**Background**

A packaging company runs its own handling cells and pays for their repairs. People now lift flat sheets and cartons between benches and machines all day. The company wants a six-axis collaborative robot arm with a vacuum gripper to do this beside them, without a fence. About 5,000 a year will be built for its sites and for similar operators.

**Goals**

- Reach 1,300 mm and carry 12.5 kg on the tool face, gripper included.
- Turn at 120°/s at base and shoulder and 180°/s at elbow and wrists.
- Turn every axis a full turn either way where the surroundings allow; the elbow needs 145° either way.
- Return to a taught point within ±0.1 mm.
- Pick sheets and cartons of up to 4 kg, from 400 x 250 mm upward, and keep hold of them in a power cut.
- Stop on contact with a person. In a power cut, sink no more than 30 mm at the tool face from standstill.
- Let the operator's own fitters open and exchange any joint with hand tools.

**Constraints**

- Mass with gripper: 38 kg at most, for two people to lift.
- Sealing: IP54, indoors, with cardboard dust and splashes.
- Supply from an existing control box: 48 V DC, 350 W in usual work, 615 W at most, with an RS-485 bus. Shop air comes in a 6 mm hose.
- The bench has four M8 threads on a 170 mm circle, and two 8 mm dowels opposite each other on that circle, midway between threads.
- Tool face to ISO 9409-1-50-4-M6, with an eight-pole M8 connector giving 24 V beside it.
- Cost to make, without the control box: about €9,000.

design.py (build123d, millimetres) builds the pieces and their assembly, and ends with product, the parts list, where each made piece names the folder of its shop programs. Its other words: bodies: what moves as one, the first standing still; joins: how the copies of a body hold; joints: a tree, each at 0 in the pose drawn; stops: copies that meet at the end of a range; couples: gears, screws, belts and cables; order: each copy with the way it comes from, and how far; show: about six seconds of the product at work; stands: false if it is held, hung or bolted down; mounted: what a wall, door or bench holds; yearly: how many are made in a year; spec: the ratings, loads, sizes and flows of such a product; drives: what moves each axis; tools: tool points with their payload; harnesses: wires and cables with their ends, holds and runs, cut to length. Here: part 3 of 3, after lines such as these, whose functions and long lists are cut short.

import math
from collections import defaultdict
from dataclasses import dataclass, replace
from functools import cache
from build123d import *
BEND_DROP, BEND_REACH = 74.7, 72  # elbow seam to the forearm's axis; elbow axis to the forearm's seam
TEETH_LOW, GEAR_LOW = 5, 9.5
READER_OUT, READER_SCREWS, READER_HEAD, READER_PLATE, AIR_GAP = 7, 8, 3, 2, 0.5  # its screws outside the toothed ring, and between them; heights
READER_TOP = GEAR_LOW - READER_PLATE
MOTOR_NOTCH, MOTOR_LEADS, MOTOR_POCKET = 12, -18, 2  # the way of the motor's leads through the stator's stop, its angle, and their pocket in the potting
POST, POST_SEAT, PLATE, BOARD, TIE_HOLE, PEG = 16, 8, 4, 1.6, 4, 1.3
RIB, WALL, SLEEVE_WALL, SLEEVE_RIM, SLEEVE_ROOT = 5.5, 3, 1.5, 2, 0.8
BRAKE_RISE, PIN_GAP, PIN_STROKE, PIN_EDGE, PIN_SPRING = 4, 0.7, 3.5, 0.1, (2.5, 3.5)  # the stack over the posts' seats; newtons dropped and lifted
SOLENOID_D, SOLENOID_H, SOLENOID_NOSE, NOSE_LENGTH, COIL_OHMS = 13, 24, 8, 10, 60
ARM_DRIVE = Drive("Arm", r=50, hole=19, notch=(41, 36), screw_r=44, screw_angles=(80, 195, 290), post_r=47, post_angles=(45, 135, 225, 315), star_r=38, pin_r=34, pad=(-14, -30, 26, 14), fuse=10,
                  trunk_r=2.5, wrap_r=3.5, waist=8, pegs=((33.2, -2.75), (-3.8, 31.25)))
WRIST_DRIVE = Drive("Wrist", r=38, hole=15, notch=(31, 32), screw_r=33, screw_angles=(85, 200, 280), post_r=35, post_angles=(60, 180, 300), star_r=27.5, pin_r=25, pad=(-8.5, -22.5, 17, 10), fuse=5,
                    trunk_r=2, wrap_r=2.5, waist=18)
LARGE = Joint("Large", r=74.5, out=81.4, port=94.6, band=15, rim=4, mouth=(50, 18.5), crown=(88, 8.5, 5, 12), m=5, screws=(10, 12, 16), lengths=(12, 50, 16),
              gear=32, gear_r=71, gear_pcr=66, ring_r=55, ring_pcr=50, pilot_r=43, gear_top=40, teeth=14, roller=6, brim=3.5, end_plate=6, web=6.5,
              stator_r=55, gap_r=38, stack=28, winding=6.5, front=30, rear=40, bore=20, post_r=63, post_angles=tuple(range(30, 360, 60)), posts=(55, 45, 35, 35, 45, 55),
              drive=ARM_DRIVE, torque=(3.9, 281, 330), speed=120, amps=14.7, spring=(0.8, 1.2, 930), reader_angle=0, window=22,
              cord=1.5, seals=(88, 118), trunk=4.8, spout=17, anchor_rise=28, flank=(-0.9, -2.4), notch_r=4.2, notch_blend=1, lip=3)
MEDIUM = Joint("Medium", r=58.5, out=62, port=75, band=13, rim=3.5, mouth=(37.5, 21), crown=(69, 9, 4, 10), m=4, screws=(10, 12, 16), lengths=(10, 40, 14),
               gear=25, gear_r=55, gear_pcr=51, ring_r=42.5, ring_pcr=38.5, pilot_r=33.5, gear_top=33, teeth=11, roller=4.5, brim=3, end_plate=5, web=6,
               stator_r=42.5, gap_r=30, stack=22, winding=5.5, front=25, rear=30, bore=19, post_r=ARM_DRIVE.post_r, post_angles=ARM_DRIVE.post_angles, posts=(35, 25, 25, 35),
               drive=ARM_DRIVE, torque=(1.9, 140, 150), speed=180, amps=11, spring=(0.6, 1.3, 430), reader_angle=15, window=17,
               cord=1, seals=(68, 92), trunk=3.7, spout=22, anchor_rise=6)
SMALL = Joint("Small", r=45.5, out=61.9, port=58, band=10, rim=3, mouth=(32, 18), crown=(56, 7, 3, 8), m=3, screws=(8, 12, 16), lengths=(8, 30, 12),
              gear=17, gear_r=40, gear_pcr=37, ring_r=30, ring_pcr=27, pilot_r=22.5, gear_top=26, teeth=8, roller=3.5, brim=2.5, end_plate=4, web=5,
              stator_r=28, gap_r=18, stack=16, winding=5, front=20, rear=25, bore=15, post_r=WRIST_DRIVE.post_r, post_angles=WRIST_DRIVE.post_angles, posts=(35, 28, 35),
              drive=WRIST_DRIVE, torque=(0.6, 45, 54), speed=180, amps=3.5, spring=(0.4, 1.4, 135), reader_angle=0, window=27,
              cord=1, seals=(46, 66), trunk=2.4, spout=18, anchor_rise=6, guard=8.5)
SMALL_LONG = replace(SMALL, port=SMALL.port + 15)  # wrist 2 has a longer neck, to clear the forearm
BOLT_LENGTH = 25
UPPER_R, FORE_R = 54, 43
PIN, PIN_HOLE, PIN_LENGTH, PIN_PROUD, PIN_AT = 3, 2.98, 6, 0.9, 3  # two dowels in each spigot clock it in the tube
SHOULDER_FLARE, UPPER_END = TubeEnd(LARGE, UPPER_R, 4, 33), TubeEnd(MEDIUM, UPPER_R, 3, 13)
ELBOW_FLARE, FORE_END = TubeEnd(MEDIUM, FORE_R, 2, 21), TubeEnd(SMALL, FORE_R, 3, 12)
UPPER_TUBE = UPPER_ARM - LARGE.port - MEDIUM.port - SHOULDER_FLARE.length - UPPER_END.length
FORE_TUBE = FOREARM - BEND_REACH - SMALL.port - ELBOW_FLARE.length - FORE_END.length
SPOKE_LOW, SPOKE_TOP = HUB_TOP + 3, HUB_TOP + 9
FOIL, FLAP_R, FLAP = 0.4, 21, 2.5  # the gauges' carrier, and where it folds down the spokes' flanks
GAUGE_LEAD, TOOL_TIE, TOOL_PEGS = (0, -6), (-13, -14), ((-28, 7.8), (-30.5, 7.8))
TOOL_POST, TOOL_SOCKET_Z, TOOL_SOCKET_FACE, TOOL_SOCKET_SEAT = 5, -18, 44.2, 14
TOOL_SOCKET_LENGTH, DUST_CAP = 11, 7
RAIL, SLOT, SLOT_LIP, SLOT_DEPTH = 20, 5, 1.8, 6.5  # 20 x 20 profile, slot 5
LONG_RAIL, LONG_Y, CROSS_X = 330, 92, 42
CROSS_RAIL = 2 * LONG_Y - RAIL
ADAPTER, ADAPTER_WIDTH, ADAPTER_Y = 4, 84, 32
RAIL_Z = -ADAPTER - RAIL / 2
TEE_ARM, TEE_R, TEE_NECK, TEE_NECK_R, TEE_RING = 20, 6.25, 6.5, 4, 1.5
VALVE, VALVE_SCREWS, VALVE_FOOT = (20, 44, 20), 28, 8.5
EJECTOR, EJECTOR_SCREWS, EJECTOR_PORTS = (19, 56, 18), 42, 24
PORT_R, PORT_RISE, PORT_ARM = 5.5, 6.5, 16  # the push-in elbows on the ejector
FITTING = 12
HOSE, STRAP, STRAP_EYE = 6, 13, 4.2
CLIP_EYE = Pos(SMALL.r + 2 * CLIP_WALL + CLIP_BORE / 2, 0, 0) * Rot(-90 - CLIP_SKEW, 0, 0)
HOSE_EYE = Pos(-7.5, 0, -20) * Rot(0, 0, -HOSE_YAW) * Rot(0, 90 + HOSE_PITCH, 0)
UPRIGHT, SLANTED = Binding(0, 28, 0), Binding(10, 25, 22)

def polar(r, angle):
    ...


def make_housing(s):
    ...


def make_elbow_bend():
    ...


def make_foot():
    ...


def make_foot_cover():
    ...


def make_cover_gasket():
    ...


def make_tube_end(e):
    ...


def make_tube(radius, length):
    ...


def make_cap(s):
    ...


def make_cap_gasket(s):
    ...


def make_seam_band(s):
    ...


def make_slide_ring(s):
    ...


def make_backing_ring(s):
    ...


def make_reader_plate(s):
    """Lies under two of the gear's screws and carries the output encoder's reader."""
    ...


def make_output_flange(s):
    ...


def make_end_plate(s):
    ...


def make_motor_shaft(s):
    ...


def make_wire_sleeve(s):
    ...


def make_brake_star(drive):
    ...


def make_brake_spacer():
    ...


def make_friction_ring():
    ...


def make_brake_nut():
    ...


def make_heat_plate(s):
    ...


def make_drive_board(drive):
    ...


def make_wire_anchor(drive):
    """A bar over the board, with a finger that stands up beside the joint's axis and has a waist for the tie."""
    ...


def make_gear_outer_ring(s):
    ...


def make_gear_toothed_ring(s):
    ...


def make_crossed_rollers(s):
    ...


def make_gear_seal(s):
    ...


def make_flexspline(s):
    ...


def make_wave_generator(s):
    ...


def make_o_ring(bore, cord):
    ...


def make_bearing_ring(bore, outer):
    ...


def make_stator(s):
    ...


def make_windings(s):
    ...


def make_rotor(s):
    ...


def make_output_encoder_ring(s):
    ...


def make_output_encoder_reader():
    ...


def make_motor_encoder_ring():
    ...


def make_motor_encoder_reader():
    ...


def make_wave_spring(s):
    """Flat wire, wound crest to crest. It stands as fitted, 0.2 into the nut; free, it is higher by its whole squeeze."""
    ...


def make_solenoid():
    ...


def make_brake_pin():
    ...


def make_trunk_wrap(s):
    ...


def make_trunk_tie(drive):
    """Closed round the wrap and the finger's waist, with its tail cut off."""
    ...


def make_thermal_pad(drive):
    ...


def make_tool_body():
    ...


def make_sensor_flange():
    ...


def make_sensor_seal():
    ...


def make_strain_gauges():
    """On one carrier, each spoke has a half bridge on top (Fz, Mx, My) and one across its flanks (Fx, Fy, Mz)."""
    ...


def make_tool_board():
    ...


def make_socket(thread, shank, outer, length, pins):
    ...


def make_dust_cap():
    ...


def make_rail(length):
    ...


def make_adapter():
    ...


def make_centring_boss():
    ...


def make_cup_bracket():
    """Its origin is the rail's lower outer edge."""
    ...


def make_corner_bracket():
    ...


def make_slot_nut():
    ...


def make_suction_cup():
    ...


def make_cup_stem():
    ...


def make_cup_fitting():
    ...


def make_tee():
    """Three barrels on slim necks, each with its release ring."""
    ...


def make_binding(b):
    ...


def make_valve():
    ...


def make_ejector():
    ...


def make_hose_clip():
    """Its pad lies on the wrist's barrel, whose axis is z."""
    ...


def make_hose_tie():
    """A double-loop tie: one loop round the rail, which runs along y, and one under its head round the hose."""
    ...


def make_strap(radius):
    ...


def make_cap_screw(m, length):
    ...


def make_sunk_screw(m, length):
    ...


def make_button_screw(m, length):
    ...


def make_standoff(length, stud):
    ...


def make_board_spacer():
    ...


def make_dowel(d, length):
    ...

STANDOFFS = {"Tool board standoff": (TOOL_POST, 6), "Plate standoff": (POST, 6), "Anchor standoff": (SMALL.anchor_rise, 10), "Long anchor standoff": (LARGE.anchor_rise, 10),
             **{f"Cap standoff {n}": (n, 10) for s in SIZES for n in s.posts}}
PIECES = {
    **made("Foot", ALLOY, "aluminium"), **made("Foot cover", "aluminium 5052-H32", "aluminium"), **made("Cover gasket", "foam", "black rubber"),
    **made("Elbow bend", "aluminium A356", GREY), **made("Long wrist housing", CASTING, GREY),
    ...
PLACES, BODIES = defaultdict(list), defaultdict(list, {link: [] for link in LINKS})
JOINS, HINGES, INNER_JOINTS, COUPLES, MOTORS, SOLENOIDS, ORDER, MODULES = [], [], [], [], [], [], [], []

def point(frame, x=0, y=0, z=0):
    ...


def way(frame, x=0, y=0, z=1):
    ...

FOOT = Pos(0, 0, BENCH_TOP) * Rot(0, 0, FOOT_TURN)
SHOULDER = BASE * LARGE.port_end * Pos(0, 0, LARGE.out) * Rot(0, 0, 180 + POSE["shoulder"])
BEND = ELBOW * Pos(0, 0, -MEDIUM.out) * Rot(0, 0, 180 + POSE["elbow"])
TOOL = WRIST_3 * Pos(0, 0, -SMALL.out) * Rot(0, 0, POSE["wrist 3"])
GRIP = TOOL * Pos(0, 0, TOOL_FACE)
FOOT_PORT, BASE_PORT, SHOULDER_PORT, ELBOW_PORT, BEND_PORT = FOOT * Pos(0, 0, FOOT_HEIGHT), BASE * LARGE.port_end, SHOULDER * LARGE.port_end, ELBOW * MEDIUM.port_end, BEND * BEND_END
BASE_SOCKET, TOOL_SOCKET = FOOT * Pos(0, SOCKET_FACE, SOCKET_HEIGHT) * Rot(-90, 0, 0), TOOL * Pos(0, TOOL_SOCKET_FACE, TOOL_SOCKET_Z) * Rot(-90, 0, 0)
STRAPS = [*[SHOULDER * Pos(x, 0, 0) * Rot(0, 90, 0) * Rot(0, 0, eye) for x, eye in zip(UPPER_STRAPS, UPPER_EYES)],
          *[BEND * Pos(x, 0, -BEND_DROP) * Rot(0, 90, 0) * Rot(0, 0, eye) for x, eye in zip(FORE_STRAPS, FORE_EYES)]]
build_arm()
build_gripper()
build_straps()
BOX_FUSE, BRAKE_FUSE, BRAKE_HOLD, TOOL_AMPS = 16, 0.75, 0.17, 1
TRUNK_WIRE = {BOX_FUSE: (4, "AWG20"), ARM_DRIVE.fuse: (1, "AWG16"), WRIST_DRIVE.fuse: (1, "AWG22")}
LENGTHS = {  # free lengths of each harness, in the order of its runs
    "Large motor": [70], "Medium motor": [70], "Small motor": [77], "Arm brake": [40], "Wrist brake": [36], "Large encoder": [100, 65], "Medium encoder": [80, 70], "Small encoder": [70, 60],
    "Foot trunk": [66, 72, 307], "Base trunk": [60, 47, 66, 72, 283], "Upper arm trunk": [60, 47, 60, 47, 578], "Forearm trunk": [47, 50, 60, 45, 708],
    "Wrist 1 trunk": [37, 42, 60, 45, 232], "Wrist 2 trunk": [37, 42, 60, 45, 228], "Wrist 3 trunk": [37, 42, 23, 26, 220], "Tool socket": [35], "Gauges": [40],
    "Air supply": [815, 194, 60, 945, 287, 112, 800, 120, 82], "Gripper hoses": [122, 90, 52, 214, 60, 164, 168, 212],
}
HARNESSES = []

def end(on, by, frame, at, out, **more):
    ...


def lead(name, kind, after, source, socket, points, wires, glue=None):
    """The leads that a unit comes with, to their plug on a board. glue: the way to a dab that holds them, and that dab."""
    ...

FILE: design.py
def wire_joint(joint):
    s, seam, name = joint["size"], joint["seam"], joint["name"]
    d, arm, top, at = s.drive, s.drive is ARM_DRIVE, s.board_top, lambda *spots: [point(seam, *spot) for spot in spots]
    edge, socket = d.notch[0] + 5, lambda ref, **more: {"board": joint["board"], "ref": ref, **more}
    x, y = polar(s.stator_r - 3 - MOTOR_POCKET, MOTOR_LEADS)
    rise = [(x + 9, y, s.stack_top + 12), (edge + 5, -14, top + 2), (edge - 2, -23, top + 4)] if arm else [(edge - 1, -10, s.plate_top - 6), (edge - 1, -12, top + 14), (26, -17, top + 26)]
    lead(f"{name} motor", f"{s.name} motor", joint["last"], end(joint["windings"], "lead", seam, (x, y, s.stack_top + 3.7), (*polar(1, MOTOR_LEADS), 0), row=way(seam, *polar(1, MOTOR_LEADS + 90), 0), pitch=2.2),
         socket("J5"), at(*rise), [(phase, f"AWG{16 if arm else 22} PTFE {colour}", s.amps) for phase, colour in zip("UVW", ("red", "white", "black"))])
    x, y = polar(d.pin_r, d.pin_angle)
    lead(f"{name} brake", f"{d.name} brake", joint["last"], end(joint["solenoid"], "lead", seam, (x, y, s.plate_top + SOLENOID_H), (0, 0, 1), row=way(seam, 1, 0, 0), pitch=1.3),
         socket("J6"), at((x - 7, y - 6, s.plate_top + SOLENOID_H + 4)), [("BRAKE_FEED", "AWG28 PTFE red", BRAKE_HOLD), ("BRAKE", "AWG28 PTFE blue", BRAKE_HOLD)])
    # The reader's plug goes through the window before the gear is put in, while the groove is still open. The lead lies in the groove as the gear slides past.
    (x, y, z), reader = s.window_at, seam * Rot(0, 0, s.reader_angle)
    dab = {"by": "glue", "on": joint["housing"], "at": point(seam, *polar(s.stator_r + WALL + 1.2, 16 if arm else 28), s.stack_top - 6), "along": way(seam), "after": joint["last"]}
    lead(f"{name} encoder", f"{s.name} encoder", joint["windings"],
         end(joint["reader"], "lead", reader, (s.ring_r + READER_OUT - 2.5, 0, READER_TOP - BOARD / 2), (1, 0, 0), row=way(reader, 0, 1, 0), pitch=0.7),
         socket("J7", after=joint["last"]), at((edge + 6 * arm, 15, s.plate_top - 8), (edge - 1, 15, top + 8)),
         [(net, f"AWG30 PTFE {colour}", 0.03) for net, colour in (("+3V3", "red"), ("GND", "black"), ("ANGLE_CLOCK", "yellow"), ("ANGLE", "green"))],
         (at((x, y, GEAR_LOW + 3), (x, y, z - 5), (x + 5, y, z + 4), (x + 4, y, s.web_low + s.web + 1)), dab))


def plugs(board, refs, **more):
    return [{"board": board, "ref": ref, **more} for ref in refs]


def port_side(joint, coil=False):
    """One end of the trunk: its two plugs, their ways to the tie where they meet, that tie, and the way on toward the port."""
    s, seam = joint["size"], joint["seam"]
    x, z, top, at = s.drive.notch[0] + s.drive.trunk_r + 0.2, s.plate_top - PLATE / 2, s.board_top, lambda *spots: [point(seam, *spot) for spot in spots]
    if s.drive is ARM_DRIVE:
        ways = [at((x - 2, 4, top + 25), (x + 3, 12, top + 8)), at((x - 3, 13, top + 15), (x + 1, 14, top + 2))]
        onward = [(54, -15, z - 4), (66, -28, s.out + 14), (66, -27, s.out), (66, -8, s.out - 1)] if coil else [(x + 14, -9, z - 8)]
    else:
        ways = [at((x - 2, 0, top + 25), (x + 3, 9, top + 4)), at((x - 3, 7, top + 15), (x + 1, 11, top + 2))]
        onward = [(38, -20, s.out + 8), (40, -25, s.out - 7), (38, -13, s.out - 19), (34, 0, s.out - 11)] if coil else [(x + 8, -8, z - 5)]
    return plugs(joint["board"], ("J1", "J3")), ways, {"tie": joint["plate"], "at": point(seam, x, 0, z), "along": way(seam, 0, -1, 0), "after": joint["last"]}, at(*onward) if coil else at(*onward, (s.port - 8, 0, s.out))


def shaft_side(joint, fused=True):
    """The same for the end that comes up the hollow shaft. The plug of the unfused supply gets its housing afterwards."""
    s, seam, board = joint["size"], joint["seam"], joint["board"]
    k, high = s.drive.r / WRIST_DRIVE.r, s.tie_level + (11 if s.drive is ARM_DRIVE else 7)
    return ((plugs(board, ["J8"]) if fused else plugs(board, ["J2"], fitted_in_place=True)) + plugs(board, ["J4"]),
            [[point(seam, k * x, k * y, high)] for x, y in ((0, 11), (6, 10))],
            {"by": joint["wrap"], "at": point(seam, z=s.tie_level), "along": way(seam), "after": joint["tie"]}, [point(seam, z=s.web_low), point(seam, z=-s.spout)])


def trunk(name, after, near, far, fuse, plus="+48V", between=(), **cover):
    """Supply and bus from the socket or one board to the next board. Wires and plugs bear what the fuse before them passes."""
    ends, holds, runs, pins, lengths = {}, {}, [], [], iter(LENGTHS[name])
    count, size = TRUNK_WIRE[fuse]
    supply = [(net, f"{size} PTFE flex {colour}", fuse / count) for net, colour in ((plus, "red"), ("GND", "black")) for _ in range(count)]
    bus = [(net, f"AWG26 PTFE flex {colour}, of a twisted pair", 0.05) for net, colour in (("BUS_A", "white"), ("BUS_B", "blue"))]  # a slack lay of 50 from end to end
    for side, (sockets, ways, meeting, _) in (("near", near), ("far", far)):
        (holds if sockets else ends)[side] = meeting
        housings = {f"{side} supply": supply, f"{side} bus": bus} if sockets else {side: supply + bus}
        pins.append([f"{housing}.{pin + 1}" for housing, cores in housings.items() for pin in range(len(cores))])
        for line, socket, points in zip(("supply", "bus"), sockets, ways):
            ends[f"{side} {line}"] = socket
            runs.append({"via": [f"{side} {line}", next(lengths), *points, side], **({"cover": "twisted"} if line == "bus" else {})})
    runs.append({"via": ["near", next(lengths), *near[3], *between, *far[3][::-1], "far"], **cover})
    wires = [[net, start, stop, wire, amps] for (net, wire, amps), start, stop in zip(supply + bus, *pins)]
    HARNESSES.append({"name": name, "after": after, "ends": ends, "holds": holds, "runs": runs, "wires": wires})


def wire_arm():
    base, shoulder, elbow, wrist_1, wrist_2, wrist_3 = MODULES
    for joint in MODULES:
        wire_joint(joint)
    inlet = ([], [], end("Base socket-1", "lead", BASE_SOCKET, (0, 0, -14), (0, 0, -1), row=way(BASE_SOCKET, 1, 0, 0), pitch=1.4), [point(FOOT, 0, 15, 35)])
    board_top = SPOKE_TOP + TOOL_POST + BOARD
    outlet = (plugs("Tool board-1", ("J1", "J3")), [[point(TOOL, x, y, board_top + z)] for x, y, z in ((-23, -10, 3), (-24, -15, 12))],
              {"tie": "Tool board-1", "at": point(TOOL, *TOOL_TIE, board_top + WRIST_DRIVE.trunk_r + 0.2), "along": way(TOOL, 1, 0, 0)},
              [point(TOOL, x, y, board_top + z) for x, y, z in ((14, -17, 6), (28, -5, 6), (22, 7, 5), (10, 4, 3))])
    trunk("Foot trunk", "@base", inlet, shaft_side(base, fused=False), BOX_FUSE)
    trunk("Base trunk", "@shoulder", port_side(base, coil=True), shaft_side(shoulder, fused=False), BOX_FUSE)
    trunk("Upper arm trunk", "@elbow", port_side(shoulder), port_side(elbow), BOX_FUSE, cover="ties")
    trunk("Forearm trunk", "@wrist 1", shaft_side(elbow), port_side(wrist_1), ARM_DRIVE.fuse, "FUSED>+48V", [point(BEND, 18, 0, 18 - BEND_DROP), point(BEND_PORT)])
    trunk("Wrist 1 trunk", "@wrist 2", shaft_side(wrist_1), port_side(wrist_2, coil=True), WRIST_DRIVE.fuse, "FUSED>+48V")
    trunk("Wrist 2 trunk", "@wrist 3", shaft_side(wrist_2), port_side(wrist_3, coil=True), WRIST_DRIVE.fuse, "FUSED>+48V")
    trunk("Wrist 3 trunk", "@wrist 3", shaft_side(wrist_3), outlet, WRIST_DRIVE.fuse, "FUSED")
    colours = ("white", "brown", "green", "yellow", "grey", "pink", "blue", "red", "black", "violet")
    nets = ("ANALOG_2", "ANALOG_3", "IN_1", "IN_0", "+24V", "OUT_1", "OUT_0", "GND")
    lead("Tool socket", "Tool socket", "Tool socket-1", end("Tool socket-1", "lead", TOOL_SOCKET, (0, 0, -6), (0, 0, -1), row=way(TOOL, 1, 0, 0), pitch=0.8), *plugs("Tool board-1", ["J5"], fitted_in_place=True),
         [point(TOOL, 0, 20, board_top + 14)], [(net, f"AWG28 PTFE {colour}", TOOL_AMPS if net in ("+24V", "GND") else 0.1) for net, colour in zip(nets, colours)])
    nets = ("EXCITE", "GND", *[f"GAUGE_{k}" for k in range(1, 9)])
    lead("Gauges", "Gauges", "Tool socket-1", end("Strain gauges-1", "lead", TOOL, (*GAUGE_LEAD, SPOKE_TOP + FOIL), (0, 0, 1), row=way(TOOL, 1, 0, 0), pitch=0.8),
         *plugs("Tool board-1", ["J6"]), [point(TOOL, 0, -11, board_top + 7), point(TOOL, 0, -19, board_top + 14)], [(net, f"AWG30 PTFE {colour}", 0.03) for net, colour in zip(nets, colours)])


# ======== Air: the supply hose is strapped along the arm, with a loop for the elbow and one for the wrist
# The wrist's loop starts at a clip on wrist 1 and stands out past the gripper's far corner, so that it has the length to wind round the wrists as they turn
# The gripper's frame meets the forearm before wrists 1 and 2 have made a whole turn, so the controller is set to keep it clear; the joints have the ranges of the bare arm.
AIR = {"kind": "blue PU hose", "d": HOSE}
HOSE_TAIL = [(-88, -456, 108), (-105, -397, 108), (-155, -325, 108), (-180, -250, 108), (-170, -170, 108), (-111, -94, 108), (-4, -46, 108), (112, -30, 85)]  # from the shoulder
ELBOW_LOOP = [(462, 8, 57.6), (462, 72, 62), (425, 140, 76), (373, 165, 88), (305, 155, 98), (260, 105, 100), (252, 45, 88), (275, -18, 64), (350, -66, 22), (430, -76, -14),
              (552, -82, -58), (660, -100, -95)]
WRIST_LOOP = [(39, -88, 199), (-34, -43, 227), (-111, 6, 239), (-185, 54, 222), (-242, 90, 163), (-246, 89, 72), (-195, 52, 8), (-123, 3, -15)]  # from the tool face

def pipe_gripper():
    eyes = [{"by": name, "at": point(at, r + STRAP_EYE), "along": way(at)}
            for name, at, r in zip(("Upper strap-1", "Upper strap-2", "Forearm strap-1", "Forearm strap-2"), STRAPS, (UPPER_R, UPPER_R, FORE_R, FORE_R))]
    tail, elbow, wrist = ([point(frame, *spot) for spot in spots] for frame, spots in ((SHOULDER, HOSE_TAIL), (SHOULDER, ELBOW_LOOP), (GRIP, WRIST_LOOP)))
    valve_z, valve_y, length = -ADAPTER - VALVE[2] / 2, VALVE[1] / 2 + 4, LENGTHS["Air supply"]
    ring = lambda piece, eye: {"by": f"{piece}-1", "at": point(PLACES[piece][0] * eye), "along": way(PLACES[piece][0] * eye)}
    ends = {"tail": {"by": "open", "body": "base link", "at": tail[0], "out": way(SHOULDER, -0.2, 1, 0)}, "inlet": end("Air valve-1", "fitting", GRIP, (0, -valve_y, valve_z), (0, -1, 0)),
            "coil": end("Air valve-1", "lead", GRIP, (-VALVE[0] / 2, -10, valve_z - 4), (-1, 0, 0))}
    holds = {**{f"strap {k}": eye for k, eye in enumerate(eyes, 1)}, "tape": {"by": "tape", "on": "Upper tube-1", "at": elbow[0], "along": way(SHOULDER, 0.3, 1, 0)},
             "clip": ring("Hose clip", CLIP_EYE), "fork": ring("Hose tie", HOSE_EYE)}
    runs = [["tail", length[0], *tail[1:], "strap 1", length[1], "strap 2", length[2], point(SHOULDER, 453, -22, 54.5), "tape", length[3], *elbow[1:], "strap 3", length[4], "strap 4", length[5], "clip"],
            ["clip", length[6], *wrist, "fork"], ["fork", length[7], point(GRIP, -24, -68, -42), point(GRIP, -2, -68, -22), "inlet"],
            ["fork", length[8], point(GRIP, -27, -56, -28), point(GRIP, -22, -30, -24), "coil"]]
    HARNESSES.append({"name": "Air supply", "ends": ends, "holds": holds, "runs": runs, "cables": [{**AIR, "from": "tail", "to": "inlet"}],
                      "wires": [[net, f"tail.{pin}", f"coil.{pin}", "AWG26 flex grey", 0.1] for pin, net in enumerate(("VALVE", "0V"), 1)]})

    tee = lambda k, x, y: end(f"Tee-{k}", "fitting", PLACES["Tee"][k - 1], (x * TEE_ARM, y * TEE_ARM, 0), (x, y, 0))
    ejector = lambda side: end("Vacuum ejector-1", "fitting", GRIP, (CROSS_X + (RAIL + EJECTOR[0]) / 2, side * (EJECTOR_PORTS / 2 + PORT_ARM), RAIL_Z + EJECTOR[2] / 2 + PORT_RISE), (0, side, 0))
    cup = lambda k: end(f"Cup fitting-{k}", "fitting", PLACES["Cup fitting"][k - 1], (0, 0, FITTING), (0, 0, 1))
    hoses = [(end("Air valve-1", "fitting", GRIP, (0, valve_y, valve_z), (0, 1, 0)), ejector(1), [(5, 55, -10), (32, 72, 2), (58, 55, 2)]),
             (ejector(-1), tee(2, 1, 0), [(63, -55, 2), (50, -83, 9)]), (tee(2, -1, 0), tee(1, 1, 0), [(-48, -89, 9), (-58, -82, 2)]),
             (tee(2, 0, 1), tee(3, 1, 0), [(-22, -48, 8), (-54, -12, 6), (-54, 45, 8), (-32, 84, 12)]),
             (tee(1, -1, 0), cup(1), [(-130, -79, 22), (-144, -71, 14)]), (tee(1, 0, 1), cup(3), [(-98, -30, 12), (-138, 45, 24)]),
             (tee(3, -1, 0), cup(4), [(75, 90, 26), (110, 82, 52), (142, 70, 32)]), (tee(3, 0, 1), cup(2), [(28, 48, 12), (62, 24, 12), (100, -8, 14), (138, -52, 18)])]
    for k, (a, b, spots) in enumerate(hoses):
        HARNESSES.append({"name": f"Gripper hose {k + 1}", "ends": {"a": a, "b": b}, "runs": [["a", LENGTHS["Gripper hoses"][k], *[point(GRIP, *spot) for spot in spots], "b"]],
                          "cables": [{**AIR, "from": "a", "to": "b"}]})


wire_arm()
pipe_gripper()


def copies(name, piece):
    return [at * piece for at in PLACES[name]]


if __name__ == "__main__":
    assembly = Compound(children=[
        *copies("Foot", make_foot()),  # Foot
        *copies("Foot cover", make_foot_cover()),  # Foot cover
        *copies("Cover gasket", make_cover_gasket()),  # Cover gasket
        *copies("Base socket", make_socket(16, 14, 17, 18, 5)),  # Base socket
        *copies("Upper tube", make_tube(UPPER_R, UPPER_TUBE)),  # Upper tube
        *copies("Shoulder flare", make_tube_end(SHOULDER_FLARE)),  # Shoulder flare
        *copies("Upper tube end", make_tube_end(UPPER_END)),  # Upper tube end
        *copies("Elbow bend", make_elbow_bend()),  # Elbow bend
        *copies("Forearm tube", make_tube(FORE_R, FORE_TUBE)),  # Forearm tube
        *copies("Elbow flare", make_tube_end(ELBOW_FLARE)),  # Elbow flare
        *copies("Forearm tube end", make_tube_end(FORE_END)),  # Forearm tube end
        *copies("Long wrist housing", make_housing(SMALL_LONG)),  # Long wrist housing
        *copies("Large housing", make_housing(LARGE)),  # Large housing
        *copies("Large cap", make_cap(LARGE)),  # Large cap
        *copies("Large cap gasket", make_cap_gasket(LARGE)),  # Large cap gasket
        *copies("Large seam band", make_seam_band(LARGE)),  # Large seam band
        *copies("Large slide ring", make_slide_ring(LARGE)),  # Large slide ring
        *copies("Large backing ring", make_backing_ring(LARGE)),  # Large backing ring
        *copies("Large reader plate", make_reader_plate(LARGE)),  # Large reader plate
        *copies("Large output flange", make_output_flange(LARGE)),  # Large output flange
        *copies("Large end plate", make_end_plate(LARGE)),  # Large end plate
        *copies("Large motor shaft", make_motor_shaft(LARGE)),  # Large motor shaft
        *copies("Large wire sleeve", make_wire_sleeve(LARGE)),  # Large wire sleeve
        *copies("Large heat plate", make_heat_plate(LARGE)),  # Large heat plate
        *copies("Large gear outer ring", make_gear_outer_ring(LARGE)),  # Large gear outer ring
        *copies("Large gear toothed ring", make_gear_toothed_ring(LARGE)),  # Large gear toothed ring
        *copies("Large crossed rollers", make_crossed_rollers(LARGE)),  # Large crossed rollers
        *copies("Large gear seal", make_gear_seal(LARGE)),  # Large gear seal
        *copies("Large flexspline", make_flexspline(LARGE)),  # Large flexspline
        *copies("Large wave generator", make_wave_generator(LARGE)),  # Large wave generator
        *copies("Large stator", make_stator(LARGE)),  # Large stator
        *copies("Large windings", make_windings(LARGE)),  # Large windings
        *copies("Large rotor", make_rotor(LARGE)),  # Large rotor
        *copies("Large output encoder ring", make_output_encoder_ring(LARGE)),  # Large output encoder ring
        *copies("Medium housing", make_housing(MEDIUM)),  # Medium housing
        *copies("Medium cap", make_cap(MEDIUM)),  # Medium cap
        *copies("Medium cap gasket", make_cap_gasket(MEDIUM)),  # Medium cap gasket
        *copies("Medium seam band", make_seam_band(MEDIUM)),  # Medium seam band
        *copies("Medium slide ring", make_slide_ring(MEDIUM)),  # Medium slide ring
        *copies("Medium backing ring", make_backing_ring(MEDIUM)),  # Medium backing ring
        *copies("Medium reader plate", make_reader_plate(MEDIUM)),  # Medium reader plate
        *copies("Medium output flange", make_output_flange(MEDIUM)),  # Medium output flange
        *copies("Medium end plate", make_end_plate(MEDIUM)),  # Medium end plate
        *copies("Medium motor shaft", make_motor_shaft(MEDIUM)),  # Medium motor shaft
        *copies("Medium wire sleeve", make_wire_sleeve(MEDIUM)),  # Medium wire sleeve
        *copies("Medium heat plate", make_heat_plate(MEDIUM)),  # Medium heat plate
        *copies("Medium gear outer ring", make_gear_outer_ring(MEDIUM)),  # Medium gear outer ring
        *copies("Medium gear toothed ring", make_gear_toothed_ring(MEDIUM)),  # Medium gear toothed ring
        *copies("Medium crossed rollers", make_crossed_rollers(MEDIUM)),  # Medium crossed rollers
        *copies("Medium gear seal", make_gear_seal(MEDIUM)),  # Medium gear seal
        *copies("Medium flexspline", make_flexspline(MEDIUM)),  # Medium flexspline
        *copies("Medium wave generator", make_wave_generator(MEDIUM)),  # Medium wave generator
        *copies("Medium stator", make_stator(MEDIUM)),  # Medium stator
        *copies("Medium windings", make_windings(MEDIUM)),  # Medium windings
        *copies("Medium rotor", make_rotor(MEDIUM)),  # Medium rotor
        *copies("Medium output encoder ring", make_output_encoder_ring(MEDIUM)),  # Medium output encoder ring
        *copies("Small housing", make_housing(SMALL)),  # Small housing
        *copies("Small cap", make_cap(SMALL)),  # Small cap
        *copies("Small cap gasket", make_cap_gasket(SMALL)),  # Small cap gasket
        *copies("Small seam band", make_seam_band(SMALL)),  # Small seam band
        *copies("Small slide ring", make_slide_ring(SMALL)),  # Small slide ring
        *copies("Small backing ring", make_backing_ring(SMALL)),  # Small backing ring
        *copies("Small reader plate", make_reader_plate(SMALL)),  # Small reader plate
        *copies("Small output flange", make_output_flange(SMALL)),  # Small output flange
        *copies("Small end plate", make_end_plate(SMALL)),  # Small end plate
        *copies("Small motor shaft", make_motor_shaft(SMALL)),  # Small motor shaft
        *copies("Small wire sleeve", make_wire_sleeve(SMALL)),  # Small wire sleeve
        *copies("Small heat plate", make_heat_plate(SMALL)),  # Small heat plate
        *copies("Small gear outer ring", make_gear_outer_ring(SMALL)),  # Small gear outer ring
        *copies("Small gear toothed ring", make_gear_toothed_ring(SMALL)),  # Small gear toothed ring
        *copies("Small crossed rollers", make_crossed_rollers(SMALL)),  # Small crossed rollers
        *copies("Small gear seal", make_gear_seal(SMALL)),  # Small gear seal
        *copies("Small flexspline", make_flexspline(SMALL)),  # Small flexspline
        *copies("Small wave generator", make_wave_generator(SMALL)),  # Small wave generator
        *copies("Small stator", make_stator(SMALL)),  # Small stator
        *copies("Small windings", make_windings(SMALL)),  # Small windings
        *copies("Small rotor", make_rotor(SMALL)),  # Small rotor
        *copies("Small output encoder ring", make_output_encoder_ring(SMALL)),  # Small output encoder ring
        *copies("Large flange O-ring", make_o_ring(LARGE.seals[0], LARGE.cord)),  # Large flange O-ring
        *copies("Large brim O-ring", make_o_ring(LARGE.seals[1], LARGE.cord)),  # Large brim O-ring
        *copies("Large trunk wrap", make_trunk_wrap(LARGE)),  # Large trunk wrap
        *copies("Medium flange O-ring", make_o_ring(MEDIUM.seals[0], MEDIUM.cord)),  # Medium flange O-ring
        *copies("Medium brim O-ring", make_o_ring(MEDIUM.seals[1], MEDIUM.cord)),  # Medium brim O-ring
        *copies("Medium trunk wrap", make_trunk_wrap(MEDIUM)),  # Medium trunk wrap
        *copies("Small flange O-ring", make_o_ring(SMALL.seals[0], SMALL.cord)),  # Small flange O-ring
        *copies("Small brim O-ring", make_o_ring(SMALL.seals[1], SMALL.cord)),  # Small brim O-ring
        *copies("Small trunk wrap", make_trunk_wrap(SMALL)),  # Small trunk wrap
        *copies("Arm trunk tie", make_trunk_tie(ARM_DRIVE)),  # Arm trunk tie
        *copies("Wrist trunk tie", make_trunk_tie(WRIST_DRIVE)),  # Wrist trunk tie
        *copies("Arm brake star", make_brake_star(ARM_DRIVE)),  # Arm brake star
        *copies("Arm drive board", make_drive_board(ARM_DRIVE)),  # Arm drive board
        *copies("Arm thermal pad", make_thermal_pad(ARM_DRIVE)),  # Arm thermal pad
        *copies("Arm wire anchor", make_wire_anchor(ARM_DRIVE)),  # Arm wire anchor
        *copies("Wrist brake star", make_brake_star(WRIST_DRIVE)),  # Wrist brake star
        *copies("Wrist drive board", make_drive_board(WRIST_DRIVE)),  # Wrist drive board
        *copies("Wrist thermal pad", make_thermal_pad(WRIST_DRIVE)),  # Wrist thermal pad
        *copies("Wrist wire anchor", make_wire_anchor(WRIST_DRIVE)),  # Wrist wire anchor
        *copies("Brake spacer", make_brake_spacer()),  # Brake spacer
        *copies("Friction ring", make_friction_ring()),  # Friction ring
        *copies("Brake nut", make_brake_nut()),  # Brake nut
        *copies("Brake pin", make_brake_pin()),  # Brake pin
        *copies("Motor encoder ring", make_motor_encoder_ring()),  # Motor encoder ring
        *copies("Motor encoder reader", make_motor_encoder_reader()),  # Motor encoder reader
        *copies("Output encoder reader", make_output_encoder_reader()),  # Output encoder reader
        *copies("Board spacer", make_board_spacer()),  # Board spacer
        *copies("Tool body", make_tool_body()),  # Tool body
        *copies("Sensor flange", make_sensor_flange()),  # Sensor flange
        *copies("Sensor seal", make_sensor_seal()),  # Sensor seal
        *copies("Strain gauges", make_strain_gauges()),  # Strain gauges
        *copies("Tool board", make_tool_board()),  # Tool board
        *copies("Cup bracket", make_cup_bracket()),  # Cup bracket
        *copies("Corner bracket", make_corner_bracket()),  # Corner bracket
        *copies("Slot nut", make_slot_nut()),  # Slot nut
        *copies("Suction cup", make_suction_cup()),  # Suction cup
        *copies("Cup stem", make_cup_stem()),  # Cup stem
        *copies("Cup fitting", make_cup_fitting()),  # Cup fitting
        *copies("Tee", make_tee()),  # Tee
        *copies("Upright binding", make_binding(UPRIGHT)),  # Upright binding
        *copies("Slanted binding", make_binding(SLANTED)),  # Slanted binding
        *copies("Large wave spring", make_wave_spring(LARGE)),  # Large wave spring
        *copies("Medium wave spring", make_wave_spring(MEDIUM)),  # Medium wave spring
        *copies("Small wave spring", make_wave_spring(SMALL)),  # Small wave spring
        *copies("Brake solenoid", make_solenoid()),  # Brake solenoid
        *copies("Tool socket", make_socket(8, 6, 8, TOOL_SOCKET_LENGTH, 8)),  # Tool socket
        *copies("Dust cap", make_dust_cap()),  # Dust cap
        *copies("Tool dowel", make_dowel(6, 10)),  # Tool dowel
        *copies("Tube dowel", make_dowel(PIN, PIN_LENGTH)),  # Tube dowel
        *copies("Centring boss", make_centring_boss()),  # Centring boss
        *copies("Gripper adapter", make_adapter()),  # Gripper adapter
        *copies("Long rail", make_rail(LONG_RAIL)),  # Long rail
        *copies("Cross rail", make_rail(CROSS_RAIL)),  # Cross rail
        *copies("Air valve", make_valve()),  # Air valve
        *copies("Vacuum ejector", make_ejector()),  # Vacuum ejector
        *copies("Hose clip", make_hose_clip()),  # Hose clip
        *copies("Hose tie", make_hose_tie()),  # Hose tie
        *copies("Upper strap", make_strap(UPPER_R)),  # Upper strap
        *copies("Forearm strap", make_strap(FORE_R)),  # Forearm strap
        *copies("Bearing 20 inner ring", make_bearing_ring(20, outer=False)),  # Bearing 20 inner ring
        *copies("Bearing 20 outer ring", make_bearing_ring(20, outer=True)),  # Bearing 20 outer ring
        *copies("Bearing 25 inner ring", make_bearing_ring(25, outer=False)),  # Bearing 25 inner ring
        *copies("Bearing 25 outer ring", make_bearing_ring(25, outer=True)),  # Bearing 25 outer ring
        *copies("Bearing 30 inner ring", make_bearing_ring(30, outer=False)),  # Bearing 30 inner ring
        *copies("Bearing 30 outer ring", make_bearing_ring(30, outer=True)),  # Bearing 30 outer ring
        *copies("Bearing 40 inner ring", make_bearing_ring(40, outer=False)),  # Bearing 40 inner ring
        *copies("Bearing 40 outer ring", make_bearing_ring(40, outer=True)),  # Bearing 40 outer ring
        *copies("Tool board standoff", make_standoff(*STANDOFFS["Tool board standoff"])),  # Tool board standoff
        *copies("Plate standoff", make_standoff(*STANDOFFS["Plate standoff"])),  # Plate standoff
        *copies("Cap standoff 25", make_standoff(*STANDOFFS["Cap standoff 25"])),  # Cap standoff 25
        *copies("Cap standoff 28", make_standoff(*STANDOFFS["Cap standoff 28"])),  # Cap standoff 28
        *copies("Cap standoff 35", make_standoff(*STANDOFFS["Cap standoff 35"])),  # Cap standoff 35
        *copies("Cap standoff 45", make_standoff(*STANDOFFS["Cap standoff 45"])),  # Cap standoff 45
        *copies("Cap standoff 55", make_standoff(*STANDOFFS["Cap standoff 55"])),  # Cap standoff 55
        *copies("Anchor standoff", make_standoff(*STANDOFFS["Anchor standoff"])),  # Anchor standoff
        *copies("Long anchor standoff", make_standoff(*STANDOFFS["Long anchor standoff"])),  # Long anchor standoff
        *copies("Screw M2x3", make_cap_screw(2, 3)),  # Screw M2x3
        *copies("Screw M3x10", make_cap_screw(3, 10)),  # Screw M3x10
        *copies("Screw M3x12", make_cap_screw(3, 12)),  # Screw M3x12
        *copies("Screw M3x30", make_cap_screw(3, 30)),  # Screw M3x30
        *copies("Screw M4x14", make_cap_screw(4, 14)),  # Screw M4x14
        *copies("Screw M4x40", make_cap_screw(4, 40)),  # Screw M4x40
        *copies("Screw M5x16", make_cap_screw(5, 16)),  # Screw M5x16
        *copies("Screw M5x25", make_cap_screw(5, 25)),  # Screw M5x25
        *copies("Screw M5x50", make_cap_screw(5, 50)),  # Screw M5x50
        *copies("Screw M6x10", make_cap_screw(6, 10)),  # Screw M6x10
        *copies("Screw M8x25", make_cap_screw(8, BOLT_LENGTH)),  # Screw M8x25
        *copies("Seam screw M5", make_sunk_screw(5, 12)),  # Seam screw M5
        *copies("Seam screw M4", make_sunk_screw(4, 10)),  # Seam screw M4
        *copies("Seam screw M3", make_sunk_screw(3, 8)),  # Seam screw M3
        *copies("Button screw M3x5", make_button_screw(3, 5)),  # Button screw M3x5
        *copies("Button screw M3x6", make_button_screw(3, 6)),  # Button screw M3x6
        *copies("Button screw M3x8", make_button_screw(3, 8)),  # Button screw M3x8
        *copies("Button screw M5x8", make_button_screw(5, 8)),  # Button screw M5x8
        *copies("Button screw M5x10", make_button_screw(5, 10)),  # Button screw M5x10
    ])

product = {
    "name": "Six-axis collaborative robot arm with vacuum gripper",
    "yearly": 5000,
    "pieces": PIECES,
    "bodies": dict(BODIES),
    "joins": JOINS,
    "joints": HINGES + INNER_JOINTS,
    "stops": [{"joint": brake["joint"], "at": at, "between": brake["by"][::-1]} for brake in SOLENOIDS for at in (0, PIN_STROKE)],
    "couples": COUPLES,
    "drives": MOTORS + SOLENOIDS,
    "tools": [{"on": "Sensor flange-1", "at": point(GRIP), "payload_kg": 12.5}],  # at the flange: the gripper's own 1.2 kg counts toward it
    "harnesses": HARNESSES,
    "order": ORDER,
    "show": [
        {"move": {"base": 0, "shoulder": -42, "elbow": -42, "wrist 1": -87, "wrist 2": 1, "wrist 3": -18}, "seconds": 1.4},
        {"move": {"base": 40, "shoulder": -10, "elbow": -20, "wrist 1": -33, "wrist 2": 35, "wrist 3": 45}, "seconds": 1.2},
        {"move": {"base": 150, "shoulder": -15, "elbow": -25, "wrist 1": -43, "wrist 2": 1, "wrist 3": 162}, "seconds": 1.4},
        {"move": {"base": 150, "shoulder": -48, "elbow": -29, "wrist 1": -80, "wrist 2": 1, "wrist 3": 162}, "seconds": 0.9},
        {"move": {"base": 0, "shoulder": 0, "elbow": 0, "wrist 1": 0, "wrist 2": 0, "wrist 3": 0}, "seconds": 2},
        {"move": {brake["joint"]: PIN_STROKE for brake in SOLENOIDS}, "seconds": 0.2},
    ],
    "stands": False,
    "mounted": ["Foot-1", *[f"Screw M8x25-{k}" for k in range(1, 5)]],  # the four bolts go into the bench
    "spec": {"grams": 33300 + 1200,
             "volts": 48, "watts": 350, "ip": 54, "mates": [["Foot-1", "PCD 170"], ["Sensor flange-1", "PCD 50"]]},
}
